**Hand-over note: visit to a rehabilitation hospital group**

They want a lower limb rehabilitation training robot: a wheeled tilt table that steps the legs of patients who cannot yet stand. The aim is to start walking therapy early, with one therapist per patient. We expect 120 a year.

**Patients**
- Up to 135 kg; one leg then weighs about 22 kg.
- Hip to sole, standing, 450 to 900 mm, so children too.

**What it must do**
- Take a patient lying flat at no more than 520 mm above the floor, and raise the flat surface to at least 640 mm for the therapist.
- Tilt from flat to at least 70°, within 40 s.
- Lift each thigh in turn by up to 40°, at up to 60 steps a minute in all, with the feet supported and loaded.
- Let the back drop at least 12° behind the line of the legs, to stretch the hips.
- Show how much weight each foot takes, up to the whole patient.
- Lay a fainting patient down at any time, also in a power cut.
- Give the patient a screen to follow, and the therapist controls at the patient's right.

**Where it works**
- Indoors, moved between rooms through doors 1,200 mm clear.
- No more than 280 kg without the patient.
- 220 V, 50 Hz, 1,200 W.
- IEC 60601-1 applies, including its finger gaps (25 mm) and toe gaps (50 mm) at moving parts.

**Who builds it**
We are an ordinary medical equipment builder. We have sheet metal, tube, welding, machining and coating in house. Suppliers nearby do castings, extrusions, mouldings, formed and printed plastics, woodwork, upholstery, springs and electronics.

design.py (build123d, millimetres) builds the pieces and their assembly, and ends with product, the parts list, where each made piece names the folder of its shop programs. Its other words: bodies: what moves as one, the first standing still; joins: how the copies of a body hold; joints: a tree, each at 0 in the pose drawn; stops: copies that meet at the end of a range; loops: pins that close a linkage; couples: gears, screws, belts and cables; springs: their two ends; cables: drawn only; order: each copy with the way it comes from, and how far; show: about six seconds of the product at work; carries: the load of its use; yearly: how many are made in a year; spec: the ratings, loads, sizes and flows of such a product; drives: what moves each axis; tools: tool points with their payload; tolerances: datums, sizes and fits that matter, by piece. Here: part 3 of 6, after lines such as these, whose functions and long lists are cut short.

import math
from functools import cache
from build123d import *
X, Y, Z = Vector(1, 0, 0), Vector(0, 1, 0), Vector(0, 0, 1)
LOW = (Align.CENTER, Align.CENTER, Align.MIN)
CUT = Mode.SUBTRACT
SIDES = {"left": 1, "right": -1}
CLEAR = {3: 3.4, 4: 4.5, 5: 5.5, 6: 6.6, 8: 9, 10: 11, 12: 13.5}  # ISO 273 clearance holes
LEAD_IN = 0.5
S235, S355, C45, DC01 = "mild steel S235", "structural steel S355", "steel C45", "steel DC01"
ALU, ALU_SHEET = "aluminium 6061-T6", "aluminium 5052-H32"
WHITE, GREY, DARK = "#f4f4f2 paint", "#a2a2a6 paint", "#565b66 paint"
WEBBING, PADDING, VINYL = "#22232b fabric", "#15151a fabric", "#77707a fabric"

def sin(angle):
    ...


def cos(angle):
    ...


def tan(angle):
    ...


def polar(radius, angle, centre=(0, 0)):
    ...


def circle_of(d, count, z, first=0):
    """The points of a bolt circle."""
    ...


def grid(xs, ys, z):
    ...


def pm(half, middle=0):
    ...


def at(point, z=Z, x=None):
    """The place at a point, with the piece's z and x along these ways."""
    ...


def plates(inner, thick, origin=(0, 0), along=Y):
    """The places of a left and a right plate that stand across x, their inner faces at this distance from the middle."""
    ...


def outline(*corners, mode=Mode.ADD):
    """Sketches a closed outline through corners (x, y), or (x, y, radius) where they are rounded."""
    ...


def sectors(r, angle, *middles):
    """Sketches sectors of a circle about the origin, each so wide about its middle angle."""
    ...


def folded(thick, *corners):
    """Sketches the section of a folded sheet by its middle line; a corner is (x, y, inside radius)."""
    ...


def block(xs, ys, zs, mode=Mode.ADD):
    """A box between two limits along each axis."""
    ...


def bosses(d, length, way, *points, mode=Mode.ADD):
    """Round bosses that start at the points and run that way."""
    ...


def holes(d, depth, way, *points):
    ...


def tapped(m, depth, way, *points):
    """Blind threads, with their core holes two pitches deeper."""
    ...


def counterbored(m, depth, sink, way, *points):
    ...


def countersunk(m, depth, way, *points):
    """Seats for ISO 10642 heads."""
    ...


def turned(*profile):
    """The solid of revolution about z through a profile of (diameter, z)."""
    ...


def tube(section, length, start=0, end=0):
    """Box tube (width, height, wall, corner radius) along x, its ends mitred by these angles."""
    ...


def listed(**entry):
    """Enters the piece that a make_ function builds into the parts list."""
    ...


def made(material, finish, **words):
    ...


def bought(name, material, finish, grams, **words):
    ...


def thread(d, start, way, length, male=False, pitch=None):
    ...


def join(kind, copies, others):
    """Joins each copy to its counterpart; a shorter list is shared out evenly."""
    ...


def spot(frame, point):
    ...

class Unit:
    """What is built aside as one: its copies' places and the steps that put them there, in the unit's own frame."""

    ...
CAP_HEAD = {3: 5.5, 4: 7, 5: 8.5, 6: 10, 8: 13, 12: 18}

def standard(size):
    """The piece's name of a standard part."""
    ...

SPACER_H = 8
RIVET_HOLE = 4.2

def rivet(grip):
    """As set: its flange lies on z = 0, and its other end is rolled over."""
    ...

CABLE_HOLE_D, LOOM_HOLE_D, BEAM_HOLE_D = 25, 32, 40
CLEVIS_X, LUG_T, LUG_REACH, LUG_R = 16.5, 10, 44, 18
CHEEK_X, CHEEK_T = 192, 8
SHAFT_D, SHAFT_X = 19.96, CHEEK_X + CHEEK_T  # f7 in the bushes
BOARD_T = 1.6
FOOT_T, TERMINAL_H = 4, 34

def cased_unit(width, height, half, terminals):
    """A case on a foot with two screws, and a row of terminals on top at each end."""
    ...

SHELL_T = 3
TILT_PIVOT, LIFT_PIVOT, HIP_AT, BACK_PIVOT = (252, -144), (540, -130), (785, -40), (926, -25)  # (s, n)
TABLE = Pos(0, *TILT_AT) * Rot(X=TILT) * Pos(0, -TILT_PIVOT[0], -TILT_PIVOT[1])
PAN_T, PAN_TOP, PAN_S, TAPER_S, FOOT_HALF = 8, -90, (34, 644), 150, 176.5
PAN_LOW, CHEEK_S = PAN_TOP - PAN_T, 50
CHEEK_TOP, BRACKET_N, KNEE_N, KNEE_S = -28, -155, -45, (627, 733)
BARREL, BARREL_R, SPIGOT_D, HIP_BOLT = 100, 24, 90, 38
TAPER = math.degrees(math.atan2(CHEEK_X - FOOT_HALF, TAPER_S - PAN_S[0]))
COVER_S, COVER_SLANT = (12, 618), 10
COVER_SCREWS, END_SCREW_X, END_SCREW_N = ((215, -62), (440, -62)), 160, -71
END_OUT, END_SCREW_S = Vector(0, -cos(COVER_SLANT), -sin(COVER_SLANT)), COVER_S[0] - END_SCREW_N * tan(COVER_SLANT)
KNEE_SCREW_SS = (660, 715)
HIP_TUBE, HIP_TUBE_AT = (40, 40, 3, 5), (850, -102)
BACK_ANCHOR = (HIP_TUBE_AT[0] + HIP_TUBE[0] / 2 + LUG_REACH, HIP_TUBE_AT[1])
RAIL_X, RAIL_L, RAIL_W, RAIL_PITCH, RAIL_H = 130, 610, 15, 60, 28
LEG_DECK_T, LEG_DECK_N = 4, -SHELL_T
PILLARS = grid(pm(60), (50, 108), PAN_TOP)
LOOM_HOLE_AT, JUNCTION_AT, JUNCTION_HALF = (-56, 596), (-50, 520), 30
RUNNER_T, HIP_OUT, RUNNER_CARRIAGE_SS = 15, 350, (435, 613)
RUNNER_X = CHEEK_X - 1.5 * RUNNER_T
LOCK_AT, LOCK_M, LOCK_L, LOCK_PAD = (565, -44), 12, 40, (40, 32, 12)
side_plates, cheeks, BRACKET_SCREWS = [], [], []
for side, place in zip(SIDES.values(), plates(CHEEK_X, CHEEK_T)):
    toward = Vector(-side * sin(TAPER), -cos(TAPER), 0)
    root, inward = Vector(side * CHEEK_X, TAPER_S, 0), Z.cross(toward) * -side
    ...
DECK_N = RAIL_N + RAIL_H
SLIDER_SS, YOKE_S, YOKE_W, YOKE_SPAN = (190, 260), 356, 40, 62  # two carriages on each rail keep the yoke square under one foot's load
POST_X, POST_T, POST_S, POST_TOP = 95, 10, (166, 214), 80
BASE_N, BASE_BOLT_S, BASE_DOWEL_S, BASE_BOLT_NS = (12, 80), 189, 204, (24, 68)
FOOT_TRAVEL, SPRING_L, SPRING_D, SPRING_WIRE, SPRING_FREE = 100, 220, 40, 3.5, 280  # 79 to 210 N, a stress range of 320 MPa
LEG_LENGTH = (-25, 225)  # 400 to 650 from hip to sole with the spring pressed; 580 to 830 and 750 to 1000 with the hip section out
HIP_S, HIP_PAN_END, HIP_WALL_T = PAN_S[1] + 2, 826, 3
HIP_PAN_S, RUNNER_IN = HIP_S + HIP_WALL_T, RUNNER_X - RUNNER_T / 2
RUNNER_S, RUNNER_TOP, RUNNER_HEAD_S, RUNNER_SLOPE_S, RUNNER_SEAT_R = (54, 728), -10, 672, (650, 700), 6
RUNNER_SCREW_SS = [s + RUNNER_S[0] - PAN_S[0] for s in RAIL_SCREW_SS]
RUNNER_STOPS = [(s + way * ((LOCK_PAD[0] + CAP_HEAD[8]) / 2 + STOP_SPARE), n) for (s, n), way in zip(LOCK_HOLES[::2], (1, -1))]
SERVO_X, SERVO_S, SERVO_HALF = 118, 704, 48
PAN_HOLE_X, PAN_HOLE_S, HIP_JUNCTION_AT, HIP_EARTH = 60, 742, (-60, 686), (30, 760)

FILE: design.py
@made(S355, WHITE)
def make_hip_pan():
    half = [(RUNNER_IN, HIP_PAN_S), (RUNNER_IN, RUNNER_S[1] + 2), (CHEEK_X, RUNNER_S[1] + 2), (CHEEK_X, HIP_PAN_END)]
    with BuildPart() as pan:
        with BuildSketch():
            outline(*half, *[(-x, s) for x, s in half[::-1]])
            with Locations(*grid(pm(PAN_HOLE_X), [PAN_HOLE_S], 0)):
                Circle(CABLE_HOLE_D / 2, mode=CUT)  # the looms come up here
        extrude(amount=PAN_T)
        holes(4, PAN_T, Z, *grid(pm(SERVO_X), pm(SERVO_HALF, SERVO_S), 0), *grid(HIP_JUNCTION_AT[:1], pm(JUNCTION_HALF, HIP_JUNCTION_AT[1]), 0), (*HIP_EARTH, 0))
    return pan.part


@made(S235, WHITE)
def make_hip_wall():
    """It shuts in the servo drives when the hip section is out."""
    with BuildPart() as wall:
        with BuildSketch():
            with Locations((0, (PAN_LOW + KNEE_N) / 2)):
                RectangleRounded(2 * (RUNNER_IN - 1), KNEE_N - PAN_LOW, 2)
        extrude(amount=HIP_WALL_T)
    return wall.part


@made(S235, WHITE)
def make_hip_cross_tube():
    return tube(HIP_TUBE, 2 * CHEEK_X)


@bought("servo drive 48 V, 10 A, 20 A peak, CANopen, inputs for encoder and limit switch, brake output, safe torque off", "aluminium", "#3c3f45 paint", 320)
def make_servo_drive():
    return cased_unit(84, 28, SERVO_HALF, 9)


hips = Unit("hip section", "hip section", TABLE)
hip_pan = hips.put("Hip pan", (0, 0, PAN_LOW))
runners, packers, hip_plates = [[hips.put(piece, place, way=side * X)[0] for side, place in zip(SIDES.values(), plates(inner, thick))]
                                for piece, inner, thick in (("Runner", RUNNER_IN, RUNNER_T), ("Runner packer", CHEEK_X - RUNNER_T, RUNNER_T), ("Hip plate", CHEEK_X, CHEEK_T))]
hip_tube = hips.put("Hip cross tube", (-CHEEK_X, *HIP_TUBE_AT), way=-Z)
for these, those in ((runners, hip_pan), (runners, packers), (packers, hip_plates), (hip_plates, hip_pan), (hip_plates, hip_tube),
                     (hips.put("Actuator lug", *plates(CLEVIS_X, LUG_T, BACK_ANCHOR), way=Y), hip_tube), (hips.put("Hip wall", at((0, HIP_PAN_S, 0), -Y), travel=30), hip_pan)):
    join("weld", these, those)  # in a jig, to which the runners are screwed by their rails' seats
join("press", hips.put("Cable bush", *grid(pm(PAN_HOLE_X), [PAN_HOLE_S], PAN_TOP), travel=20), hip_pan)
hips.put("Junction", (*HIP_JUNCTION_AT, PAN_TOP))
hips.fasten("ISO4762 M4x10", Z, *grid(HIP_JUNCTION_AT[:1], pm(JUNCTION_HALF, HIP_JUNCTION_AT[1]), PAN_TOP + FOOT_T))
hips.put("Earth stud", (*HIP_EARTH, PAN_TOP), travel=20)
runner_stops = []
for side in SIDES.values():
    x = side * RUNNER_X
    hips.put("Servo drive", (side * SERVO_X, SERVO_S, PAN_TOP))
    hips.fasten("ISO4762 M4x10", Z, *grid([side * SERVO_X], pm(SERVO_HALF, SERVO_S), PAN_TOP + FOOT_T))
    hips.put("Rail", at((x, RUNNER_S[0] + RAIL_L / 2, DECK_N), -Z), path=[(0, -10, 0), (0, 0, -100)])
    hips.fasten("ISO4762 M4x16", -Z, *grid([x], RUNNER_SCREW_SS, DECK_N - 15 + 5.3))
    for s in RUNNER_CARRIAGE_SS[::-1]:
        hips.put("Carriage", at((x, s, DECK_N), -Z), way=-Y, travel=s, body="leg frame")
    runner_stops.append(hips.fasten("ISO4762 M8x16", side * X, *[(side * (CHEEK_X - RUNNER_T), *p) for p in RUNNER_STOPS]))

# ---------------------------------------------------------------- Covers of the leg frame

COVER_X, COVER_DEEP, COVER_R, COVER_DRAFT = 202, 97, 20, 3
SLOT_X, SLOT_W, SLOT_S = POST_X + POST_T / 2, 14, (POST_S[0] + LEG_LENGTH[0] - FOOT_TRAVEL, POST_S[1] + LEG_LENGTH[1])
TICK_SS, TICK_L, TICK_W, TICK_DEEP = range(60, 311, 50), 40, 1.5, 0.5
SKIN_T, BARREL_X, BARREL_SCREW_X, BARREL_SCREW_SS = 1.5, 221, 207, pm(16)


def leg_cover_form(inset, longer=0):
    """The leg cover's outside, set in; it runs on by "longer" at its open end and its rim."""
    foot, head, half = COVER_S[0], COVER_S[1] + 40, COVER_X - inset
    tip = half - (TAPER_S - foot) * tan(TAPER)
    with BuildPart() as form:
        with BuildSketch(Plane.XY.offset(-inset)):
            outline((-tip, foot), (tip, foot), (half, TAPER_S), (half, head), (-half, head), (-half, TAPER_S))
        extrude(amount=inset - COVER_DEEP - longer, taper=-COVER_DRAFT)
        split(bisect_by=Plane(Vector(0, foot, 0) - END_OUT * inset, z_dir=-END_OUT))
        upright = form.edges().group_by(Axis.Z)[1]
        fillet(upright.filter_by(lambda e: abs(e.center().Y - TAPER_S) < 5), 200 - inset)
        fillet(form.edges().group_by(Axis.Z)[1].group_by(Axis.Y)[0], COVER_R + 6 - inset)
        fillet(form.edges().group_by(Axis.Z)[-1].filter_by(lambda e: e.center().Y < head - 1), COVER_R - inset)
        split(bisect_by=Plane.XZ.offset(-COVER_S[1] - longer))
    return form.part


@made("ABS", "#f4f4f2 plastic")
def make_leg_cover():
    with BuildPart() as cover:
        add(leg_cover_form(0))
        add(leg_cover_form(SHELL_T, 5), mode=CUT)
        with BuildSketch():
            with Locations(*[(x, sum(SLOT_S) / 2) for x in pm(SLOT_X)]):
                SlotCenterToCenter(SLOT_S[1] - SLOT_S[0], SLOT_W, rotation=90)
        extrude(amount=-COVER_R, mode=CUT)
        with BuildSketch():  # the leg length scale
            SlotCenterPoint((0, (TICK_SS[0] + TICK_SS[-1]) / 2), (0, TICK_SS[-1]), TICK_W)
            with Locations(*grid([0], TICK_SS, 0)):
                SlotCenterToCenter(TICK_L, TICK_W)
        extrude(amount=-TICK_DEEP, mode=CUT)
        for side in SIDES.values():
            countersunk(4, 8, -side * X, *[(side * (COVER_X - n * tan(COVER_DRAFT) + 0.2), s, n) for s, n in COVER_SCREWS])
        countersunk(4, SHELL_T, -END_OUT, *grid(pm(END_SCREW_X), [END_SCREW_S], END_SCREW_N))
        holes(CAP_HEAD[LOCK_M] + 4, 12, -X, (-SHAFT_X + 2, *LOCK_AT))  # for the lock bolt
    return cover.part


@bought("round spacer M4 x 2, bore 4.3, outside 8, nylon", "PA6", "white plastic", 0.1)
def make_cover_spacer():
    return turned((4.3, 0), (8, 0), (8, 2), (4.3, 2))


LIP_T, LIP_W, LIP_S = 1.5, 40, (SLOT_S[0] - 5, SLOT_S[1] + 20)


@made("rubber", "black rubber")
def make_slot_lips():
    """They narrow the slot to the slider's post and give it soft edges."""
    with BuildPart() as lips:
        with BuildSketch():
            with Locations((0, sum(LIP_S) / 2)):
                RectangleRounded(LIP_W, LIP_S[1] - LIP_S[0], 3)
            with Locations((0, sum(SLOT_S) / 2)):
                RectangleRounded(POST_T + 0.6, SLOT_S[1] - SLOT_S[0] + 2, 0.5, mode=CUT)
        extrude(amount=-LIP_T)
    return lips.part


DECK_END_S, DECK_END_R, END_HALF = KNEE_S[0] - 2, 8, RUNNER_IN - 3


@made(S355, WHITE)
def make_leg_deck():
    """It lies close under the cover, and bears the patient who sits or kneels there. Its end is bent down, stands on the pan and shuts the leg frame."""
    foot, half, middle = PAN_S[0] + 6, COVER_X - COVER_R - 2, LEG_DECK_T / 2
    tip, head = half - (TAPER_S - foot) * tan(TAPER), DECK_END_S - DECK_END_R - 2 * LEG_DECK_T
    with BuildPart() as deck:
        with BuildSketch():
            outline((-tip, foot, 12), (tip, foot, 12), (half, TAPER_S), (half, head, 4), (-half, head, 4), (-half, TAPER_S))
            with Locations(*[(x, LIP_S[1] / 2) for x in pm(SLOT_X)]):
                RectangleRounded(LIP_W + 2, LIP_S[1] + 2, 3, mode=CUT)
        extrude(amount=-LEG_DECK_T)
        with BuildSketch(Plane.YZ):
            folded(LEG_DECK_T, (head, -middle), (DECK_END_S - middle, -middle, DECK_END_R), (DECK_END_S - middle, PAN_TOP - LEG_DECK_N))
        extrude(amount=END_HALF, both=True)
        for side in SIDES.values():  # the yoke blocks pass here
            block((side * (RAIL_X - YOKE_W / 2 - 4), side * half), (head, DECK_END_S), (PAN_TOP - LEG_DECK_N, KNEE_N + 1 - LEG_DECK_N), CUT)
        countersunk(4, LEG_DECK_T, -Z, *[(x, s, 0) for x, s, _ in PILLARS + BRACKET_SCREWS])
    return deck.part


@made(DC01, WHITE)
def make_knee_panel():
    notch, notch_end = RUNNER_X + RUNNER_T / 2 + 2, RUNNER_SLOPE_S[1] + 2  # round the runners
    half = [(END_HALF, KNEE_S[0], 3), (END_HALF, notch_end, 2), (notch, notch_end, 2), (notch, HIP_S, 2), (SHAFT_X, HIP_S, 2), (SHAFT_X, KNEE_S[1])]
    with BuildPart() as panel:
        with BuildSketch():
            outline(*half, *[(-x, *rest) for x, *rest in half[::-1]])
            for side in SIDES.values():  # open to the sides, so that they suit the plates' edges
                with Locations(*[(side * SHAFT_X, s) for s in KNEE_SCREW_SS]):
                    SlotCenterToCenter(CHEEK_T, CLEAR[4], mode=CUT)
        extrude(amount=SKIN_T)
    return panel.part


@made(DC01, WHITE)
def make_barrel_cover():
    middle = BARREL / 2 + SKIN_T / 2
    with BuildPart() as cover:
        with BuildSketch(Plane.YZ):
            folded(SKIN_T, (-middle - 0.2, KNEE_N + SKIN_T + 0.5 - HIP_AT[1]), (-middle - 0.2, middle, BARREL_R), (middle + 0.2, middle, BARREL_R), (middle + 0.2, 20))
        extrude(amount=BARREL_X, both=True)
        holes(CLEAR[4], SKIN_T, Z, *grid(pm(BARREL_SCREW_X), BARREL_SCREW_SS, BARREL / 2))
    return cover.part


# ---------------------------------------------------------------- Hip drives
# z runs inward along the hip's axis from the seat of the circular spline, y out of the deck.

SEAT_X = 188
SPLINE_D, SPLINE_W, SPLINE_PCD, TEETH_D = 85, 10, 75, 63.5
CUP_Z, CUP_T, CUP_BORE, CUP_PCD, WAVE_TOP, WAVE_BORE = -21.8, 5.3, 20, 30, 15.2, 11
RING_D, RING_BORE, RING_W, RING_PITCH, OUTER_PCD, INNER_PCD = 95, 35, 15, 66, 83, 45
HUB_T, CLAMP_T, SHIM_T = 13, 3, 0.15
RING_Z = CUP_Z - HUB_T
OUTPUT_Z = RING_Z - RING_W
HUB_FACE, HOUSING_FACE = RING_Z + SHIM_T, OUTPUT_Z - SHIM_T
SHIELD_D, SHIELD_Z, MOTOR_D, MOTOR_Z, BRAKE_Z, MOTOR_PCD = 89, 27, 85, 64, 76, 78
STATOR_D, STATOR_Z, STACK, ROTOR_BORE = 70, 35, 18, 40
BALL_BORE, BALL_D, BALL_W = 12, 28, 8  # 6001
BALL_SEAT, BALL_JOURNAL, BALL_SPRING_H = BALL_D + 0.02, BALL_BORE + 0.005, 1.4  # G6 and k5: the front ring is bonded, the rear one floats on a wave washer
BRAKE_D, BRAKE_L, BRAKE_PCD, BRAKE_BORE = 76, 32, 66, 10
SHAFT_END, MAGNET_SINK = BRAKE_Z + BRAKE_L + 3, 0.5
ENCODER_Z, ENCODER_PLUG_R = BRAKE_Z + BRAKE_L + SPACER_H, 30
WAVE_KEY, BRAKE_KEY = (4, 10, 2.5, 7.5), (3, 10, 1.8, BRAKE_Z + 7)  # DIN 6885: width, length, depth in the shaft; z of the middle
LEAD_ANGLE, LEAD_Z = -45, MOTOR_Z - 6
BEARING_SCREWS = dict(count=8, first=22.5)
MOTOR_SCREWS, BRAKE_SCREWS = dict(d=MOTOR_PCD, count=4, first=15), dict(d=BRAKE_PCD, count=3, first=90)
# Two lugs of the output hub swing in windows of the gear housing, and strike their ends just beyond the hip's range.
# A proximity switch sees one lug all through the range: where it loses it, the drive stops, and finds its zero.
HIP_RANGE, OVERTRAVEL, STOP_LUG, STOP_R, STOP_Z, STOP_PLAY, STOP_FILLET = (0, 45), 2, 47, (28, 36.5), (RING_Z + 1, RING_Z + 9.5), 1, 2.2
SWITCH_AT, SWITCH_L, SWITCH_IN = (0, -BARREL / 2, sum(STOP_Z) / 2), 25, 12.5
REDUCER = "high-torque strain wave reducer, cup component set 25, 100 to 1, 87 N m, output 8 x M6"
MOTOR = "frameless servo motor 48 V, stator 70, stack 18, rotor bore 40, 1.25 N m, with Hall sensors"
BRAKE = "spring-applied brake 2 N m, 24 V, bore 10, 76 x 32"  # 200 N m at the hip, three times the leg at full reach
CROSSED = "sealed bolted crossed roller bearing 35 x 95 x 15, static 22.3 kN"


@bought(REDUCER, "cast iron", "steel", 210)
def make_circular_spline():
    with BuildPart() as ring:
        add(turned((TEETH_D + 0.1, 0), (SPLINE_D - 1.6, 0), (SPLINE_D, 0.8), (SPLINE_D, SPLINE_W - 0.8), (SPLINE_D - 1.6, SPLINE_W), (TEETH_D + 0.1, SPLINE_W)))
        holes(CLEAR[4], SPLINE_W, Z, *circle_of(SPLINE_PCD, 12, 0))
    return ring.part


@bought(REDUCER, "alloy steel", "steel", 84)
def make_flexspline():
    d = TEETH_D - 0.5
    with BuildPart() as cup:
        add(turned((CUP_BORE, CUP_Z), (40, CUP_Z), (40, CUP_Z + 0.4), (d - 0.8, CUP_Z + 0.4, 3), (d - 0.8, -1), (d, 0), (d, SPLINE_W), (d - 2.3, SPLINE_W),
                   (d - 2.3, CUP_Z + 1.2, 2.2), (40, CUP_Z + 1.2), (40, CUP_Z + CUP_T), (CUP_BORE, CUP_Z + CUP_T)))
        holes(CLEAR[6], CUP_T, Z, *circle_of(CUP_PCD, 8, CUP_Z))
    return cup.part


@bought(REDUCER, "bearing steel", "steel", 126)
def make_wave_generator():
    with BuildPart() as plug:
        add(turned((WAVE_BORE, 0), (60.3, 0), (60.3, 9.7), (55.6, 9.7), (55.6, 5), (48.5, 5), (48.5, 9.7), (25, 9.7), (25, WAVE_TOP), (WAVE_BORE, WAVE_TOP)))
        block(pm(WAVE_KEY[0] / 2), (0, WAVE_BORE / 2 + 1.8), (0, WAVE_TOP), CUT)
    return plug.part


@bought(CROSSED, "bearing steel", "steel", 371)
def make_output_bearing_outer():
    p, c = RING_PITCH + 0.5, RING_W / 2
    with BuildPart() as ring:
        add(turned((p, 0), (RING_D - 1.5, 0), (RING_D, 0.75), (RING_D, RING_W - 0.75), (RING_D - 1.5, RING_W), (p, RING_W), (p, c + 4.2), (p + 8.4, c), (p, c - 4.2)))
        counterbored(4, RING_W, 4.4, Z, *circle_of(OUTER_PCD, z=0, **BEARING_SCREWS))
    return ring.part


@bought(CROSSED, "bearing steel", "steel", 249, threads=[thread(4, p, Z, RING_W) for p in circle_of(INNER_PCD, z=0, **BEARING_SCREWS)])
def make_output_bearing_inner():
    p, c = RING_PITCH, RING_W / 2
    with BuildPart() as ring:
        add(turned((RING_BORE, 0.75), (RING_BORE + 1.5, 0), (p - 0.5, 0), (p - 0.5, c - 4.2), (p, c - 4.2), (p + 8.4, c), (p, c + 4.2), (p - 0.5, c + 4.2), (p - 0.5, RING_W),
                   (RING_BORE + 1.5, RING_W), (RING_BORE, RING_W - 0.75)))
        holes(4, RING_W, Z, *circle_of(INNER_PCD, z=0, **BEARING_SCREWS))
    return ring.part


@bought("diamond-coated friction shim 55 x 35.2 x 0.15, 8 holes on 45, friction 0.5", "spring steel", "nickel", 1.5)
def make_friction_shim():  # with one on each face of the output bearing, its eight screws hold 550 N m
    with BuildPart() as shim:
        add(turned((RING_BORE + 0.2, 0), (55, 0), (55, SHIM_T), (RING_BORE + 0.2, SHIM_T)))
        holes(CLEAR[4], SHIM_T, Z, *circle_of(INNER_PCD, z=0, **BEARING_SCREWS))
    return shim.part


@bought(MOTOR, "electrical steel and copper", "copper", 271)
def make_stator():
    return turned((51, 0), (53.6, 0), (53.6, -5, 1.5), (66, -5, 1.5), (66, 0), (STATOR_D, 0), (STATOR_D, STACK), (66, STACK), (66, STACK + 5, 1.5), (53.6, STACK + 5, 1.5), (53.6, STACK), (51, STACK))


@bought(MOTOR, "steel with neodymium magnets", "steel", 113)
def make_rotor():
    return turned((ROTOR_BORE, -2), (49.8, -2), (49.8, STACK + 2), (ROTOR_BORE, STACK + 2))


@listed(bought="BEARING 6001")
def make_rotor_bearing_inner():
    return turned((BALL_BORE, 0, 0.3), (17.1, 0), (17.1, BALL_W), (BALL_BORE, BALL_W, 0.3))


@listed(bought="BEARING 6001")
def make_rotor_bearing_outer():
    return turned((17.2, 0.4), (23.5, 0.4), (23.5, 0), (BALL_D, 0, 0.3), (BALL_D, BALL_W, 0.3), (23.5, BALL_W), (23.5, BALL_W - 0.4), (17.2, BALL_W - 0.4))


@bought("wave washer for a 6001 bearing, 27.6 x 23 x 0.3, 40 N", "spring steel", "blackened steel", 0.4)
def make_bearing_spring():
    wave = (BALL_SPRING_H - 0.3) / 2
    rims = [Edge.make_spline([(*polar(d / 2, a), wave + wave * cos(3 * a)) for a in range(0, 360, 10)], periodic=True) for d in (23, 27.6)]
    with BuildPart() as washer:
        extrude(Face.make_surface_from_curves(*rims), amount=0.3, dir=Z)
    return washer.part


@bought("inductive proximity switch M5 x 0.5 x 25, range 1.5, PNP, 24 V, with lock nut", "stainless steel", "stainless steel", 4, threads=[thread(5, (0, 0, 0), -Z, SWITCH_IN, male=True, pitch=0.5)])
def make_hip_switch():
    with BuildPart() as switch:
        bosses(5, SWITCH_L, Z, (0, 0, -SWITCH_IN))
        with BuildSketch():
            RegularPolygon(3.5, 6, major_radius=False)
        extrude(amount=2.5)
    return switch.part


@bought(BRAKE, "steel and copper", "blackened steel", 597)
def make_brake():
    with BuildPart() as brake:
        add(turned((19, 5.5), (BRAKE_D - 1, 5.5), (BRAKE_D - 1, 9.5), (BRAKE_D, 9.5), (BRAKE_D, BRAKE_L - 0.5), (BRAKE_D - 1, BRAKE_L), (19, BRAKE_L)))
        bosses(7, 5.5, Z, *circle_of(z=0, **BRAKE_SCREWS))
        holes(4.3, BRAKE_L, Z, *circle_of(z=0, **BRAKE_SCREWS))
    return brake.part


@bought(BRAKE, "steel with friction linings", "steel", 53)
def make_brake_disc():
    with BuildPart() as disc:
        add(turned((BRAKE_BORE, 0), (57, 0), (57, 5.5), (18, 5.5), (18, 14), (BRAKE_BORE, 14)))
        block(pm(BRAKE_KEY[0] / 2), (0, BRAKE_BORE / 2 + 1.4), (0, 14), CUT)
    return disc.part


@bought("round spacer M4 x 8, bore 4.3, outside 8, aluminium", "aluminium", "aluminium", 0.8)
def make_encoder_spacer():
    return turned((4.3, 0), (8, 0), (8, SPACER_H), (4.3, SPACER_H))


def parallel_key(width, length):
    with BuildPart() as key:
        with BuildSketch():
            SlotOverall(length, width)
        extrude(amount=width)
    return key.part


@bought("parallel key DIN6885 A 4 x 4 x 10, steel C45", C45, "steel", 1.2)
def make_gear_key():
    return parallel_key(*WAVE_KEY[:2])


@bought("parallel key DIN6885 A 3 x 3 x 10, steel C45", C45, "steel", 0.66)
def make_brake_key():
    return parallel_key(*BRAKE_KEY[:2])


def key_seat(key, shaft):
    return at((0, shaft / 2 - key[2], key[3]), Y, Z)


GEAR_FACE, GEAR_OUT, GEAR_SINK = SEAT_X - SHAFT_X, RING_Z - 2.2, 12


@made(ALU, "aluminium")
def make_gear_housing():
    inner, outer = (r + STOP_PLAY for r in STOP_R)
    with BuildPart() as housing:
        with BuildSketch(Plane.XY.offset(GEAR_OUT)):
            RectangleRounded(BARREL, BARREL, BARREL_R)
        extrude(amount=GEAR_FACE - GEAR_OUT)
        add(turned((0, GEAR_FACE), (SPIGOT_D, GEAR_FACE), (SPIGOT_D, 5 - LEAD_IN), (SPIGOT_D - 2 * LEAD_IN, 5), (0, 5)))
        pilot, seat, bore = SPLINE_D + 0.03, RING_D + 0.03, RING_PITCH + 1  # H7 on h7
        add(turned((0, GEAR_OUT), (seat + 2 * LEAD_IN, GEAR_OUT), (seat, GEAR_OUT + LEAD_IN), (seat, RING_Z), (2 * outer, RING_Z), (2 * outer, STOP_Z[0]), (2 * inner, STOP_Z[0]),
                   (2 * inner, STOP_Z[1]), (bore, STOP_Z[1]), (bore, 0), (pilot, 0), (pilot, 5 - LEAD_IN), (pilot + 2 * LEAD_IN, 5), (0, 5)), mode=CUT)
        with BuildSketch(Plane.XY.offset(STOP_Z[0])) as windows:
            Circle(inner)
            sectors(outer, STOP_LUG + HIP_RANGE[1] + 2 * OVERTRAVEL, 90, 270)
            fillet(windows.vertices().filter_by(lambda v: abs(v.Y) > 1), STOP_FILLET)
        extrude(amount=STOP_Z[1] - STOP_Z[0] + STOP_PLAY, mode=CUT)
        holes(5, BARREL / 2 - inner, Y, SWITCH_AT)  # M5 x 0.5
        tapped(4, 11, -Z, *circle_of(SPLINE_PCD, 12, 0))
        tapped(4, 11, Z, *circle_of(OUTER_PCD, z=RING_Z, **BEARING_SCREWS))
        counterbored(6, GEAR_FACE - GEAR_OUT, GEAR_SINK, Z, *grid(pm(HIP_BOLT), pm(HIP_BOLT), GEAR_OUT))
        tapped(4, 8, -Y, *[(s, BARREL / 2, SEAT_X - BARREL_SCREW_X) for s in BARREL_SCREW_SS])
    return housing.part


def hub_blank():
    pilot, spigot, body, lugs = RING_BORE - 0.03, CUP_BORE - 0.03, 2 * STOP_R[0], 2 * STOP_R[1] + 1
    return turned((12, RING_Z - 4), (pilot - 1, RING_Z - 4), (pilot, RING_Z - 3.5), (pilot, HUB_FACE), (body - 1, HUB_FACE), (body - 1, STOP_Z[0]), (lugs, STOP_Z[0]), (lugs, STOP_Z[1]),
                  (body - 1, STOP_Z[1]), (body - 1, CUP_Z), (spigot, CUP_Z), (spigot, CUP_Z + 4), (spigot - 1, CUP_Z + 4.5), (12, CUP_Z + 4.5))


@made(C45, "blackened steel")
def make_output_hub():
    with BuildPart() as hub:
        add(hub_blank())
        with BuildSketch(Plane.XY.offset(RING_Z - HUB_T)) as lugs:
            Circle(STOP_R[0])
            sectors(STOP_R[1], STOP_LUG, *[middle - HIP_RANGE[1] / 2 for middle in (90, 270)])
            fillet(lugs.vertices().filter_by(lambda v: abs(v.Y) > 1), STOP_FILLET)
        extrude(amount=3 * HUB_T, mode=Mode.INTERSECT)
        tapped(6, 9.5, -Z, *circle_of(CUP_PCD, 8, CUP_Z))
        counterbored(4, HUB_T, 4.4, -Z, *circle_of(INNER_PCD, z=CUP_Z, **BEARING_SCREWS))
    return hub.part


@made(S355, "blackened steel")
def make_clamp_ring():
    with BuildPart() as ring:
        Cylinder(20, CLAMP_T, align=LOW)
        Hole(9)
        holes(CLEAR[6], CLAMP_T, Z, *circle_of(CUP_PCD, 8, 0))
    return ring.part


@made(ALU, "aluminium")
def make_bearing_shield():
    pilot, low, high, seat = SPLINE_D + 0.03, SPLINE_W - 2, SHIELD_Z + 2, SHIELD_Z - BALL_W
    with BuildPart() as shield:
        add(turned((pilot + 1, low), (SHIELD_D, low), (SHIELD_D, high), (pilot + 1, high), (pilot, high - LEAD_IN), (pilot, SHIELD_Z), (BALL_D + 1, SHIELD_Z), (BALL_SEAT, SHIELD_Z - LEAD_IN),
                   (BALL_SEAT, seat), (24, seat), (24, WAVE_TOP + 1), (TEETH_D + 2.5, WAVE_TOP + 1), (TEETH_D + 2.5, SPLINE_W), (pilot, SPLINE_W), (pilot, low + LEAD_IN)))
        counterbored(4, SHIELD_Z - SPLINE_W, 11, -Z, *circle_of(SPLINE_PCD, 12, SHIELD_Z))
        tapped(4, 9, -Z, *circle_of(z=SHIELD_Z, **MOTOR_SCREWS))
    return shield.part


@made(ALU, "aluminium")
def make_motor_housing():
    bore = STATOR_D + 0.04
    with BuildPart() as housing:
        add(turned((STATOR_D - 3, SHIELD_Z), (MOTOR_D - 1, SHIELD_Z), (MOTOR_D, SHIELD_Z + LEAD_IN), (MOTOR_D, MOTOR_Z - LEAD_IN), (MOTOR_D - 1, MOTOR_Z), (bore + 1, MOTOR_Z), (bore, MOTOR_Z - LEAD_IN),
                   (bore, STATOR_Z), (STATOR_D - 3, STATOR_Z)))
        holes(CLEAR[4], MOTOR_Z - SHIELD_Z, Z, *circle_of(z=SHIELD_Z, **MOTOR_SCREWS))
        holes(6.5, 9, (*polar(-1, LEAD_ANGLE), 0), (*polar(MOTOR_D / 2, LEAD_ANGLE), LEAD_Z))  # phase and Hall leads
    return housing.part


@made(C45, "blackened steel")
def make_brake_plate():
    pilot, low, seat = MOTOR_D + 0.03, MOTOR_Z - 1.5, MOTOR_Z + BALL_W + BALL_SPRING_H
    with BuildPart() as plate:
        add(turned((pilot + 1, low), (SHIELD_D, low), (SHIELD_D, BRAKE_Z - LEAD_IN), (SHIELD_D - 1, BRAKE_Z), (22, BRAKE_Z), (22, seat), (BALL_SEAT, seat), (BALL_SEAT, MOTOR_Z + LEAD_IN),
                   (BALL_D + 1, MOTOR_Z), (pilot, MOTOR_Z), (pilot, low + LEAD_IN)))
        counterbored(4, BRAKE_Z - MOTOR_Z, 6, -Z, *circle_of(z=BRAKE_Z, **MOTOR_SCREWS))
        holes(4, BRAKE_Z - MOTOR_Z, -Z, *circle_of(z=BRAKE_Z, **BRAKE_SCREWS))
    return plate.part


@made(C45, "steel")
def make_rotor_shaft():
    gear, seat, brake, low, high = WAVE_BORE - 0.02, ROTOR_BORE - 0.04, BRAKE_BORE - 0.02, STATOR_Z - 2, STATOR_Z + STACK + 2
    with BuildPart() as shaft:
        add(turned((0, 0.3), (gear - 1, 0.3), (gear, 0.8), (gear, WAVE_TOP), (BALL_BORE - 0.4, WAVE_TOP), (BALL_JOURNAL, WAVE_TOP + LEAD_IN), (BALL_JOURNAL, SHIELD_Z), (16, SHIELD_Z), (16, low - 3),
                   (43, low - 3), (43, low), (seat, low), (seat, high - LEAD_IN), (seat - 1, high), (16, high), (16, MOTOR_Z), (BALL_JOURNAL, MOTOR_Z), (BALL_JOURNAL, MOTOR_Z + BALL_W),
                   (BALL_BORE - 1, MOTOR_Z + BALL_W + LEAD_IN), (brake, MOTOR_Z + BALL_W + LEAD_IN), (brake, SHAFT_END - LEAD_IN), (brake - 1, SHAFT_END), (0, SHAFT_END)))
        for key, d in ((WAVE_KEY, WAVE_BORE), (BRAKE_KEY, BRAKE_BORE)):
            with BuildSketch(Plane(key_seat(key, d))):
                SlotOverall(key[1], key[0])
            extrude(amount=key[0], mode=CUT)
        tapped(4, 10, Z, (0, 0, 0.3))
        holes(6.1, MAGNET_SINK, -Z, (0, 0, SHAFT_END))  # centres the magnet
    return shaft.part


@made("FR4", "green")
def make_encoder_board():
    """It gives the rotor's turning as A, B and index pulses, which the drive counts from the hip switch."""
    with BuildPart() as board:
        Cylinder(BRAKE_D / 2 + 1, BOARD_T, align=LOW)
        holes(4.3, BOARD_T, Z, *circle_of(z=0, **BRAKE_SCREWS))
    return board.part


def hip_frame(side):
    return TABLE * at((side * SEAT_X, *HIP_AT), -side * X, -side * Y)

def hip_drive(hand):
    place, thigh, spin = hip_frame(SIDES[hand]), f"{hand} hip", f"{hand} rotor"
    drive = Unit(f"{hand} hip drive", "hip section", place)
    drive.put_unit(Pos(0, 0, OUTPUT_Z), "Output bearing outer", ("Output bearing inner", thigh))
    drive.put("Friction shim", (0, 0, RING_Z), travel=20, body=thigh)
    drive.put("Output hub", Rot(Z=HIP_RANGE[1] * (SIDES[hand] < 0)), body=thigh)  # the right hip turns the other way
    drive.fasten("ISO4762 M4x16", Z, *circle_of(INNER_PCD, z=CUP_Z - 4.4, **BEARING_SCREWS), body=thigh)
    drive.put("Gear housing", (0, 0, 0))
    drive.fasten("ISO4762 M4x20", -Z, *circle_of(OUTER_PCD, z=OUTPUT_Z + 4.4, **BEARING_SCREWS))
    drive.put("Flexspline", (0, 0, 0), body=thigh)
    drive.put("Clamp ring", (0, 0, CUP_Z + CUP_T), body=thigh)
    drive.fasten("ISO4762 M6x16", Z, *circle_of(CUP_PCD, 8, CUP_Z + CUP_T + CLAMP_T), body=thigh)  # at 15 kN each they hold 270 N m, more than the brake
    drive.put("Circular spline", (0, 0, 0))

    shaft = Unit(f"{hand} rotor shaft", spin, place)
    core = shaft.put("Rotor shaft", (0, 0, 0))
    join("glue", shaft.put("Rotor", (0, 0, STATOR_Z)), core)
    join("glue", shaft.put(standard("MAGNET 6x2.5"), (0, 0, SHAFT_END - MAGNET_SINK), travel=10), core)
    balls = [shaft.put_unit(Pos(0, 0, z), "Rotor bearing inner", ("Rotor bearing outer", "hip section"), way=way, travel=60) for z, way in ((SHIELD_Z - BALL_W, -Z), (MOTOR_Z, Z))]
    join("press", [inner for inner, _ in balls], core)
    join("glue", shaft.put("Bearing shield", (0, 0, 0), way=-Z, body="hip section"), balls[0][1:])  # retaining compound
    shaft.put("Gear key", key_seat(WAVE_KEY, WAVE_BORE), travel=6)
    shaft.put("Wave generator", (0, 0, 0), way=-Z)
    shaft.put("Small washer", (0, 0, -1), way=-Z, travel=10)
    shaft.fasten("ISO4762 M4x10", -Z, (0, 0, -1))
    drive.take(shaft, Z, 60)
    drive.fasten("ISO4762 M4x25", Z, *circle_of(SPLINE_PCD, 12, SHIELD_Z - 11))

    motor = Unit(f"{hand} motor", "hip section", place)
    housing = motor.put("Motor housing", Rot(Z=45 * SIDES[hand] - 45))  # its lead leaves toward the feet
    join("glue", motor.put("Stator", (0, 0, STATOR_Z)), housing)
    drive.take(motor, Z, 100)
    drive.put("Bearing spring", (0, 0, MOTOR_Z + BALL_W), travel=60)
    drive.put("Brake plate", (0, 0, 0))
    drive.fasten("ISO4762 M4x50", Z, *circle_of(z=BRAKE_Z - 6, **MOTOR_SCREWS))
    drive.put("Brake key", key_seat(BRAKE_KEY, BRAKE_BORE), travel=10, body=spin)
    drive.put_unit(Pos(0, 0, BRAKE_Z), "Brake", ("Brake disc", spin), travel=50)
    drive.put("Encoder spacer", *circle_of(z=BRAKE_Z + BRAKE_L, **BRAKE_SCREWS), travel=20)
    drive.put("Encoder board", at((0, 0, ENCODER_Z + BOARD_T), -Z, -X), way=Z, travel=20)
    drive.fasten("ISO4762 M4x50", Z, *circle_of(z=ENCODER_Z + BOARD_T, **BRAKE_SCREWS))
    return drive


# ---------------------------------------------------------------- Thigh arms and cuffs

THIGH, THIGH_S = (60, 60, 2, 4), (650, 978)  # precision tube, EN 10305-5
THIGH_X = 295
THIGH_MID, THIGH_L = sum(THIGH_S) / 2, THIGH_S[1] - THIGH_S[0]
THIGH_LOW, THIGH_TOP = pm(THIGH[1] / 2, HIP_AT[1])
HOUSING, HOUSING_R, LID_T, BADGE_T = 90, 14, 16, 3
GLIDE, GLIDE_X, SLIDE_PLAY = (15, 52, 1.5), 35, 0.3  # bearing strips line both ends of the channel, with room for the tube's tolerance and coat
CHANNEL = THIGH[0] / 2 + SLIDE_PLAY + GLIDE[2]  # half its width
LID_Z, CHANNEL_Z = pm(CHANNEL, SEAT_X - THIGH_X)
LID_SCREWS, GLIDE_SCREW_X = grid(pm(29), pm(38), LID_Z), 30.5
INDEX_X, INDEX_PITCH, INDEX_STEPS, INDEX_TRACK = THIGH_X - 17, 11, 12, (14, 0.5)
THIGH_OUT = INDEX_PITCH * INDEX_STEPS
INDEX_HOLES = [HIP_AT[0] + INDEX_PITCH * k - THIGH_MID for k in range(-10, 16)]
PLUG_SCREW = HIP_AT[0] + HOUSING / 2 + THIGH_OUT + CAP_HEAD[6] / 2 - THIGH_MID
ARM_STOP = (30, 10, 5)
PLUG = THIGH[0] - 2 * THIGH[2] - 0.4
CUFF_S, CUFF_X, CUFF_REACH = 620, {"left": 132, "right": 118}, (108, 225)
BAR_X, BAR_W, BAR_WINDOW, BAR_REBATE = (75, THIGH_X + 7), 56, 30, (42, 4)
BAR_N = (28, 50)
SCREW_N, CUFF_SLIDER_L, CUFF_N, CUFF_PLAY = BAR_N[1] - 10, 44, BAR_N[1] + 6, 0.05
KEEPER_TOP, KEEPER_SCREWS = BAR_N[0] + BAR_REBATE[1] - CUFF_PLAY, grid(pm(12), pm(10.5), 0)
BAR_SCREWS = grid((THIGH_X - 20, THIGH_X), pm(19), 0)
CUFF_T, CUFF_L, CUFF_HALF, CUFF_H, CUFF_FLARE, CUFF_R, PAD_T, CUFF_SCREW = 4, 114, 74, 124, 5, 52, 8, 12
CUFF_WING_T, CUFF_LIP, CUFF_RIVETS = 1.5, 30, grid(pm(14), pm(42), 0)  # the stiff shell ends where it has turned up by 30 degrees


@made(ALU, WHITE)
def make_hip_housing():
    pilot, face = RING_BORE - 0.03, OUTPUT_Z - 1
    with BuildPart() as housing:
        with BuildSketch(Plane.XY.offset(face)):
            RectangleRounded(HOUSING, HOUSING, HOUSING_R)
        extrude(amount=LID_Z - face)
        add(turned((0, face), (62, face), (62, HOUSING_FACE), (pilot, HOUSING_FACE), (pilot, OUTPUT_Z + 3.5), (pilot - 1, OUTPUT_Z + 4), (0, OUTPUT_Z + 4)))
        block(pm(HOUSING), pm(CHANNEL), (LID_Z, CHANNEL_Z), CUT)
        counterbored(4, OUTPUT_Z - CHANNEL_Z, OUTPUT_Z - CHANNEL_Z - 14, Z, *circle_of(INNER_PCD, z=CHANNEL_Z, **BEARING_SCREWS))
        tapped(6, 19, Z, *LID_SCREWS)
        holes(12, HOUSING / 2, -Y, (0, HOUSING / 2, SEAT_X - INDEX_X))  # M12 x 1.5
        holes(4, HOUSING / 2, -Y, *[(x, HOUSING / 2, SEAT_X - INDEX_X) for x in pm(GLIDE_SCREW_X)])  # set screws take up the play: they bend the upper strips, which are glued at their far ends only
    return housing.part


@made(ALU, WHITE)
def make_hip_lid():
    with BuildPart() as lid:
        with BuildSketch():
            RectangleRounded(HOUSING, HOUSING, HOUSING_R)
        extrude(amount=LID_T)
        chamfer(lid.edges().group_by(Axis.Z)[-1], 1)
        counterbored(6, LID_T, 7, -Z, *[(x, y, LID_T) for x, y, _ in LID_SCREWS])
    return lid.part


@bought("composite dry bearing strip 52 x 15 x 1.5, steel-backed", "mild steel strip with sintered bronze and PTFE lining", "tin-plated steel", 9)
def make_glide_strip():
    with BuildPart() as strip:
        Box(*GLIDE, align=LOW)
    return strip.part


@made("acrylic", "#37343f plastic")
def make_hip_cap():
    with BuildPart() as cap:
        with BuildSketch():
            RectangleRounded(HOUSING - 3, HOUSING - 3, HOUSING_R + 2)
        extrude(amount=BADGE_T)
    return cap.part


PLUNGER, PLUNGER_THREAD, PLUNGER_TRAVEL = "index plunger M12x1.5, thread 14, pin 6, travel 6", 14, 6


@bought(PLUNGER, "zinc steel", "blackened steel", 14, threads=[thread(12, (0, 0, 0), -Z, PLUNGER_THREAD, male=True, pitch=1.5)])
def make_plunger_body():
    with BuildPart() as body:
        bosses(12, PLUNGER_THREAD, -Z, (0, 0, 0))
        with BuildSketch():
            RegularPolygon(7, 6, major_radius=False)
        extrude(amount=6)
        Hole(3.03)
    return body.part


@bought(PLUNGER, "steel pin with a PA6 knob", "black plastic", 14)
def make_plunger_pin():
    tip = -PLUNGER_THREAD - PLUNGER_TRAVEL
    return turned((0, tip), (5, tip), (6, tip + 0.5), (6, 6), (13, 6), (12, 14, 4), (22, 19, 2), (21, 25, 3), (0, 26))


def thigh_arm(side):
    with BuildPart() as arm:
        with Locations(at((0, -THIGH_L / 2, 0), Z, Y)):
            add(tube(THIGH, THIGH_L))
        with BuildSketch(Plane.XY.offset(THIGH[1] / 2)):
            with Locations((side * (INDEX_X - THIGH_X), (INDEX_HOLES[0] + INDEX_HOLES[-1]) / 2)):
                SlotCenterToCenter(INDEX_HOLES[-1] - INDEX_HOLES[0], INDEX_TRACK[0], rotation=90)
        extrude(amount=-INDEX_TRACK[1], mode=CUT)
        holes(6.2, THIGH[2], -Z, *grid([side * (INDEX_X - THIGH_X)], INDEX_HOLES, THIGH[1] / 2))
        holes(CLEAR[6], THIGH[2], Z, *grid([0], pm(PLUG_SCREW), -THIGH[1] / 2))
    return arm.part


@made(S235, WHITE)
def make_left_thigh_arm():
    return thigh_arm(1)


@made(S235, WHITE)
def make_right_thigh_arm():
    return thigh_arm(-1)


@made(S235, WHITE)
def make_arm_stop():
    with BuildPart() as lug:
        Box(*ARM_STOP, align=(Align.CENTER, Align.MAX, Align.MAX))
    return lug.part


def arm_plug(head, plug):
    """Closes an end of the thigh arm: z runs out of the tube, y out of the deck."""
    with BuildPart() as end:
        with BuildSketch():
            RectangleRounded(*THIGH[:2], THIGH[3])
        extrude(amount=head)
        with BuildSketch():
            RectangleRounded(PLUG, PLUG, 3)
        extrude(amount=-plug)
        chamfer(end.edges().group_by(Axis.Z)[0] + end.edges().group_by(Axis.Z)[-1], 1)
        tapped(6, 12, Y, (0, -PLUG / 2, PLUG_SCREW - THIGH_L / 2))
    return end.part


@made(ALU, WHITE)
def make_arm_tail_plug():
    return arm_plug(3, 20)


@made(ALU, "#dfe2df paint")
def make_arm_end_block():
    with BuildPart() as end:
        add(arm_plug(THIGH_S[0] - CUFF_S + BAR_W / 2, 36))
        across = {side * (THIGH_X - x) for x, _, _ in BAR_SCREWS for side in SIDES.values()}  # it suits either arm
        tapped(6, 12, -Y, *[(x, THIGH[1] / 2, THIGH_S[0] - CUFF_S + s) for x in across for _, s, _ in BAR_SCREWS[:2]])
    return end.part


@made(ALU, "aluminium")
def make_cuff_bar():
    window = (CUFF_REACH[0] - CUFF_SLIDER_L / 2, CUFF_REACH[1] + CUFF_SLIDER_L / 2)
    with BuildPart() as bar:
        block(BAR_X, pm(BAR_W / 2), BAR_N)
        fillet(bar.edges().filter_by(Axis.Z).group_by(Axis.X)[0], 8)
        for width, deep in ((BAR_WINDOW, BAR_N[1] - BAR_N[0]), BAR_REBATE):
            with BuildSketch(Plane.XY.offset(BAR_N[0])):
                with Locations((sum(window) / 2, 0)):
                    RectangleRounded(window[1] - window[0], width, 4.5)
            extrude(amount=deep, mode=CUT)
        holes(10.2, BAR_X[1] - BAR_X[0], X, (BAR_X[0], 0, SCREW_N))
        counterbored(6, BAR_N[1] - BAR_N[0], 10, -Z, *[(x, s, BAR_N[1]) for x, s, _ in BAR_SCREWS])
    return bar.part


@made(ALU, "aluminium")
def make_cuff_riser():
    with BuildPart() as riser:
        block((THIGH_X - THIGH[0] / 2, BAR_X[1]), pm(BAR_W / 2), (0, BAR_N[0] - THIGH_TOP))
        holes(CLEAR[6], BAR_N[0] - THIGH_TOP, Z, *BAR_SCREWS)
    return riser.part


@made(ALU, "aluminium", threads=[thread(10, (-CUFF_SLIDER_L / 2, 0, SCREW_N), X, CUFF_SLIDER_L)])
def make_cuff_slider():
    with BuildPart() as slider:
        with BuildSketch(Plane.XY.offset(CUFF_N)):
            RectangleRounded(CUFF_SLIDER_L, BAR_W, 5)
        extrude(amount=BAR_N[1] + CUFF_PLAY - CUFF_N)
        with BuildSketch(Plane.XY.offset(CUFF_N)):
            RectangleRounded(CUFF_SLIDER_L, BAR_WINDOW - 0.2, 5)
        extrude(amount=KEEPER_TOP - CUFF_N)
        holes(10, CUFF_SLIDER_L, X, (-CUFF_SLIDER_L / 2, 0, SCREW_N))
        tapped(5, 8.5, -Z, *grid(pm(CUFF_SCREW), [0], CUFF_N))
        tapped(4, 10, Z, *[(x, s, KEEPER_TOP) for x, s, _ in KEEPER_SCREWS])
    return slider.part


@made("stainless steel 304", "stainless steel")
def make_cuff_keeper():  # it takes the cuff's pull into the bar, so that the threaded rod carries none
    with BuildPart() as keeper:
        with BuildSketch():
            RectangleRounded(CUFF_SLIDER_L, BAR_REBATE[0] - 0.6, 5)
        extrude(amount=BAR_REBATE[1])
        countersunk(4, BAR_REBATE[1], Z, *KEEPER_SCREWS)
    return keeper.part


KNOB_D, KNOB_L, KNOB_THREAD, CUFF_ROD = 36, 22, 15, 255


@made(ALU, "#e8eaee paint")
def make_cuff_knob():
    with BuildPart() as knob:
        add(turned((0, 0), (KNOB_D - 2, 0), (KNOB_D, 1), (KNOB_D, KNOB_L - 2), (KNOB_D - 4, KNOB_L), (0, KNOB_L)))
        tapped(10, KNOB_THREAD, Z, (0, 0, 0))
        holes(5, KNOB_D / 2, -X, (KNOB_D / 2, 0, 8))
    return knob.part


def cuff_line(inset):
    """The corners of a layer's middle line that lies this far inside the shell's outer face."""
    corner = (CUFF_HALF - inset * tan(45 - CUFF_FLARE / 2), inset)
    return corner, polar(CUFF_H, 90 - CUFF_FLARE, corner)


def cuff_layer(outside, thick, length, extra):
    corner, _ = cuff_line(outside + thick / 2)
    tip, r = polar(CUFF_H + extra, 90 - CUFF_FLARE, corner), CUFF_R + CUFF_T - outside - thick
    with BuildPart() as layer:
        with BuildSketch(Plane.XZ):
            folded(thick, (-tip[0], tip[1]), (-corner[0], corner[1], r), (*corner, r), tip)
        extrude(amount=length / 2, both=True)
        fillet(layer.edges().filter_by(lambda e: abs(e.length - thick) < 1e-3 and e.center().Z > CUFF_H - 5), 25)
    return layer.part


STRAP_LOOP_T, STRAP_LOOP_UP, STRAP_LOOP_RIVETS = 2, 62, grid(pm(50.5), [0], 0)
STRAP_LOOP_X, STRAP_LOOP_N = polar(STRAP_LOOP_UP, 90 - CUFF_FLARE, cuff_line(CUFF_T)[0])
STRAP_LOOP_SEAT = at((STRAP_LOOP_X, 0, STRAP_LOOP_N), (cos(CUFF_FLARE), 0, -sin(CUFF_FLARE)), Y)  # on the outer wing


@bought("footman loop for an 86 mm strap, stainless", "stainless steel", "chrome", 12)
def make_strap_loop():
    half = [(55, STRAP_LOOP_T / 2), (44.5, STRAP_LOOP_T / 2, 1), (44.5, 8, 2)]
    with BuildPart() as loop:
        with BuildSketch(Plane.XZ):
            folded(STRAP_LOOP_T, *half, *[(-x, *rest) for x, *rest in half[::-1]])
        extrude(amount=4, both=True)
        holes(RIVET_HOLE, STRAP_LOOP_T, Z, *STRAP_LOOP_RIVETS)
    return loop.part


@bought("tubular rivet 4 x 0.5 x 6, DIN 7340, steel, grips 3.6", "zinc steel", "zinc steel", 0.34, set=True)
def make_loop_rivet():
    return rivet(CUFF_WING_T + STRAP_LOOP_T)


@bought("tubular rivet 4 x 0.5 x 8, DIN 7340, steel, grips 5.6", "zinc steel", "zinc steel", 0.43, set=True)
def make_shell_rivet():
    return rivet(CUFF_WING_T + CUFF_T)


@made(ALU_SHEET, "black paint")
def make_cuff_shell():
    """A shallow saddle that bears the thigh, and is flat enough for one of 200 across."""
    reach = (CUFF_R + CUFF_T / 2) * tan(CUFF_LIP / 2)
    corner = (CUFF_HALF - (CUFF_R + CUFF_T) * tan(45 - CUFF_FLARE / 2) + reach, CUFF_T / 2)
    lip = polar(reach + 6, CUFF_LIP, corner)
    with BuildPart() as shell:
        with BuildSketch(Plane.XZ):
            folded(CUFF_T, (-lip[0], lip[1]), (-corner[0], corner[1], CUFF_R), (*corner, CUFF_R), lip)
        extrude(amount=CUFF_L / 2, both=True)
        fillet(shell.edges().filter_by(lambda e: abs(e.length - CUFF_T) < 1e-3 and abs(e.center().X) > lip[0] - 0.1), 5)
        holes(CLEAR[5], CUFF_T, Z, *grid(pm(CUFF_SCREW), [0], 0))
        holes(RIVET_HOLE, CUFF_T, Z, *CUFF_RIVETS)
    return shell.part


@made("PET", "black plastic", flexible=True)
def make_cuff_wings():
    """They spread for a thigh of up to 200 across, and the strap draws them in on a thin one."""
    with BuildPart() as wings:
        add(cuff_layer(CUFF_T, CUFF_WING_T, CUFF_L, 0))
        holes(11, CUFF_WING_T, Z, *grid(pm(CUFF_SCREW), [0], CUFF_T))
        holes(RIVET_HOLE, CUFF_WING_T, Z, *[(x, s, CUFF_T) for x, s, _ in CUFF_RIVETS])
        holes(RIVET_HOLE, CUFF_WING_T, -Plane(STRAP_LOOP_SEAT).z_dir, *[(STRAP_LOOP_X, s, STRAP_LOOP_N) for s, _, _ in STRAP_LOOP_RIVETS])
    return wings.part


@made("fabric", PADDING)
def make_cuff_pad():
    with BuildPart() as pad:
        add(cuff_layer(CUFF_T + CUFF_WING_T, PAD_T, CUFF_L + 8, 4))
        holes(11, PAD_T, Z, *grid(pm(CUFF_SCREW), [0], CUFF_T + CUFF_WING_T))
    return pad.part


def cuff_frame(hand):
    """x points outward."""
    return at((SIDES[hand] * CUFF_X[hand], CUFF_S, CUFF_N), Z, SIDES[hand] * X)


def thigh_cuff(hand):
    cuff = Unit(f"{hand} cuff", f"{hand} cuff", TABLE * cuff_frame(hand))
    shell, wings = cuff.put("Cuff shell", (0, 0, 0)), cuff.put("Cuff wings", (0, 0, 0), travel=40)
    join("stake", cuff.put("Shell rivet", *[(x, s, CUFF_T + CUFF_WING_T) for x, s, _ in CUFF_RIVETS], travel=12), shell)
    loop = cuff.put("Strap loop", STRAP_LOOP_SEAT, travel=20)
    join("stake", cuff.put("Loop rivet", *[STRAP_LOOP_SEAT * at((s, 0, -CUFF_WING_T), -Z) for s, _, _ in STRAP_LOOP_RIVETS], travel=12), loop)
    join("glue", cuff.put("Cuff pad", (0, 0, 0), travel=150), wings)
    return cuff


def thigh(hand):
    side, body = SIDES[hand], f"{hand} thigh"
    arm = Unit(body, body, TABLE)
    bar = arm.put(f"{hand.capitalize()} thigh arm", (side * THIGH_X, THIGH_MID, HIP_AT[1]))
    join("weld", arm.put("Arm stop", (side * THIGH_X, HIP_AT[0] - HOUSING / 2, THIGH_LOW), way=-Z), bar)
    for piece, s, way in zip(("Arm end block", "Arm tail plug"), THIGH_S, (-Y, Y)):
        arm.put(piece, at((side * THIGH_X, s, HIP_AT[1]), way, Z.cross(way)), travel=50)
    arm.fasten("ISO4762 M6x12", -Z, *grid([side * THIGH_X], pm(PLUG_SCREW, THIGH_MID), THIGH_LOW))
    arm.put("Cuff riser", at((0, CUFF_S, THIGH_TOP), Z, side * X))
    arm.put("Cuff bar", at((0, CUFF_S, 0), Z, side * X))
    arm.fasten("ISO4762 M6x60", Z, *[(side * x, CUFF_S + s, BAR_N[1] - 10) for x, s, _ in BAR_SCREWS])
    arm.put("Cuff slider", (side * CUFF_X[hand], CUFF_S, 0), body=f"{hand} cuff")
    arm.put("Cuff keeper", (side * CUFF_X[hand], CUFF_S, KEEPER_TOP - BAR_REBATE[1]), way=-Z, travel=20, body=f"{hand} cuff")
    arm.fasten("ISO10642 M4x12", -Z, *[(side * CUFF_X[hand] + x, CUFF_S + s, KEEPER_TOP - BAR_REBATE[1]) for x, s, _ in KEEPER_SCREWS], body=f"{hand} cuff")
    screw, face = f"{hand} cuff screw", at((side * (BAR_X[1] + 0.1), CUFF_S, SCREW_N), side * X, Z)
    arm.put(standard(f"ROD M10x{CUFF_ROD}"), face * Pos(0, 0, 14), travel=CUFF_ROD, body=screw)
    arm.put("Cuff knob", face, travel=30, body=screw)
    arm.fasten("ISO4026 M5x12", Z, spot(face, (17, 0, 8)), body=screw)
    arm.fasten("ISO7040 M10", -side * X, (side * (BAR_X[0] - 0.1), CUFF_S, SCREW_N), body=screw)
    arm.take(thigh_cuff(hand), Z, 40)
    arm.fasten("ISO7380 M5x10", Z, *grid(pm(CUFF_SCREW, side * CUFF_X[hand]), [CUFF_S], CUFF_N + CUFF_T), body=f"{hand} cuff")
    return arm


def put_hip(unit, hand):
    """The drive goes into the hip plate from outside."""
    joint = Unit("", f"{hand} hip", hip_frame(SIDES[hand]))
    joint.take(hip_drive(hand), -Z, 160)
    joint.fasten("ISO4762 M6x20", -Z, *grid(pm(HIP_BOLT), pm(HIP_BOLT), GEAR_OUT + GEAR_SINK), body="hip section")
    joint.put("Hip switch", at(SWITCH_AT, -Y), travel=20, body="hip section")
    unit.steps += joint.steps


def put_thigh(unit, hand):
    """The housing on the drive's output takes the thigh arm."""
    joint = Unit("", f"{hand} hip", hip_frame(SIDES[hand]))
    strips = lambda y, z, facing: [at((x, y, z), facing) for x in pm(GLIDE_X)]
    joint.put("Friction shim", (0, 0, HOUSING_FACE), way=-Z, travel=20)
    housing = joint.put("Hip housing", (0, 0, 0), way=-Z)
    joint.fasten("ISO4762 M4x20", -Z, *circle_of(INNER_PCD, z=OUTPUT_Z - 14, **BEARING_SCREWS))
    join("glue", joint.put("Glide strip", *strips(0, CHANNEL_Z, -Z), *strips(CHANNEL, SEAT_X - THIGH_X, -Y), *strips(-CHANNEL, SEAT_X - THIGH_X, Y), travel=20), housing)
    joint.take(thigh(hand), -Z, 70)
    cover = Unit(f"{hand} hip lid", joint.body, joint.frame)
    lid = cover.put("Hip lid", at((0, 0, LID_Z), -Z))
    join("glue", cover.put("Glide strip", *strips(0, LID_Z, Z), travel=20), lid)
    joint.take(cover, -Z, 60)
    joint.fasten("ISO4026 M4x12", Y, *[(x, CHANNEL + 12, SEAT_X - INDEX_X) for x in pm(GLIDE_SCREW_X)])
    joint.fasten("ISO4762 M6x25", -Z, *[(x, y, LID_Z - LID_T + 7) for x, y, _ in LID_SCREWS])
    join("glue", joint.put("Hip cap", at((0, 0, LID_Z - LID_T), -Z)), lid)  # double-sided tape
    joint.put_unit(at((0, HOUSING / 2, SEAT_X - INDEX_X), Y), "Plunger body", ("Plunger pin", f"{hand} plunger"), way=Y, travel=30)
    unit.steps += joint.steps


# ---------------------------------------------------------------- Feet

FOOT_X, FOOT_SHIFT, BASE_X, GUIDE_D, GUIDE_AT = 119, 15, 8, 10, 17
CLAMP_X, CLAMP_N = (BASE_X + POST_X) / 2, sum(BASE_N) / 2
GUIDE_L, CLAMP_PLATE_T = 50, 6
BASE_H = GUIDE_L - CLAMP_PLATE_T - 0.1  # two shoulder screws carry the standing patient; the knob only stops the foot from sliding
FOOT_ARM_W, FOOT_ARM_T = 70, 28
PEDAL_PIN = (POST_S[1] + FOOT_ARM_T / 2, 266)
PEDAL_UP, PEDAL_T, PEDAL_W, PEDAL_Y, PEDAL_LIFT = 22, 4, 100, (-176, 54), 40
TREAD_T, PEDAL_CHEEK_T, PEDAL_CHEEK_X = 4, 8, FOOT_ARM_W / 2 + 1.4
PEDAL_BORE, PEDAL_SEAT, PIN_NECK = 10, 12, (9, 8)  # the pedal rocks on two dry bushes; a set screw on the pin's neck locks it in the foot arm
HEEL_N, TOE_R = 120, 8
TOE = TOE_R + (PEDAL_UP - TOE_R - (FOOT_ARM_T / 2 - TOE_R) * cos(PEDAL_LIFT)) / sin(PEDAL_LIFT)  # the arm's end stops the pedal
EAR_X, EAR_Y, EAR_TOP = PEDAL_W / 2 + 2 * PEDAL_T, (-118, -13), 68
ANCHOR_UP, ANCHOR_YS = 42, (-88, -30)  # the straps' screws


@made(ALU, "aluminium")
def make_foot_base():
    """z runs up the table, y into the deck."""
    length, wide = POST_X - BASE_X, BASE_N[1] - BASE_N[0]
    seat = turned((0, 0), (6, 0), (6, 12), (5.8, 12), (0, 13.7))  # H7, for the dowels that take the foot's moment
    with BuildPart() as base:
        with BuildSketch():
            outline((-length / 2, -wide / 2, 8), (length / 2, -wide / 2), (length / 2, wide / 2), (-length / 2, wide / 2, 8))
            SlotCenterToCenter(2 * (FOOT_SHIFT + GUIDE_AT), GUIDE_D + 0.2, mode=CUT)
        extrude(amount=-BASE_H)
        tapped(8, 18, -X, *[(length / 2, n - CLAMP_N, BASE_BOLT_S - POST_S[1]) for n in BASE_BOLT_NS])
        with Locations(*[at((length / 2, n - CLAMP_N, BASE_DOWEL_S - POST_S[1]), -X) for n in BASE_BOLT_NS]):
            add(seat, mode=CUT)
    return base.part


@made(ALU, "#eceeed paint")
def make_foot_arm():
    """Drawn in x and n, about its middle plane."""
    left, right = pm(FOOT_ARM_W / 2, FOOT_X)
    root, end = CLAMP_X - GUIDE_AT - 11, PEDAL_PIN[1] + TOE
    with BuildPart() as arm:
        with BuildSketch():
            outline((root, BASE_N[0], 8), (right, BASE_N[0], 8), (right, end), (left, end), (left, BASE_N[1], 20), (root, BASE_N[1], 8))
        extrude(amount=FOOT_ARM_T / 2, both=True)
        fillet(arm.edges().filter_by(Axis.X).group_by(Axis.Y)[-1], TOE_R)
        holes(8, FOOT_ARM_T, Z, *grid((CLAMP_X, *pm(GUIDE_AT, CLAMP_X)), [CLAMP_N], -FOOT_ARM_T / 2))
        holes(6, FOOT_ARM_T, Z, (FOOT_X, HEEL_N, -FOOT_ARM_T / 2))
        holes(PEDAL_BORE, FOOT_ARM_W, X, (left, PEDAL_PIN[1], 0))  # H7
        holes(6, TOE, -Y, (FOOT_X, end, 0))
    return arm.part


@bought("shoulder screw ISO7379 10 x 50, M8, class 12.9", "alloy steel", "blackened steel", 44, threads=[thread(8, (0, 0, -2.8), -Z, 10.2, male=True)])
def make_guide_screw():
    with BuildPart() as screw:
        add(turned((0, -13), (6.5, -13), (8, -12.25), (8, -2.8), (6.25, -2.8), (6.25, 0), (GUIDE_D - 0.02, 0), (GUIDE_D - 0.02, GUIDE_L), (16, GUIDE_L), (16, GUIDE_L + 7, 0.6), (0, GUIDE_L + 7)))
        with BuildSketch(Plane.XY.offset(GUIDE_L + 7)):
            RegularPolygon(2.5, 6, major_radius=False)
        extrude(amount=-4.2, mode=CUT)
    return screw.part


@made("stainless steel 304", "stainless steel")
def make_clamp_plate():
    with BuildPart() as plate:
        with BuildSketch():
            RectangleRounded(2 * (GUIDE_AT + GUIDE_D), 44, 6)
            with Locations(*grid(pm(GUIDE_AT), [0], 0)):
                Circle(GUIDE_D / 2 + 0.25, mode=CUT)
            Circle(CLEAR[8] / 2, mode=CUT)
        extrude(amount=CLAMP_PLATE_T)
    return plate.part


@bought("flat rubber buffer 25 x 8, M6 x 10 stud", "rubber NR", "black rubber", 11, threads=[thread(6, (0, 0, 0), -Z, 10, male=True)])
def make_heel_buffer():
    high = PEDAL_UP - FOOT_ARM_T / 2
    return turned((0, -10), (6, -10), (6, 0), (25, 0), (25, high, 1.5), (0, high))
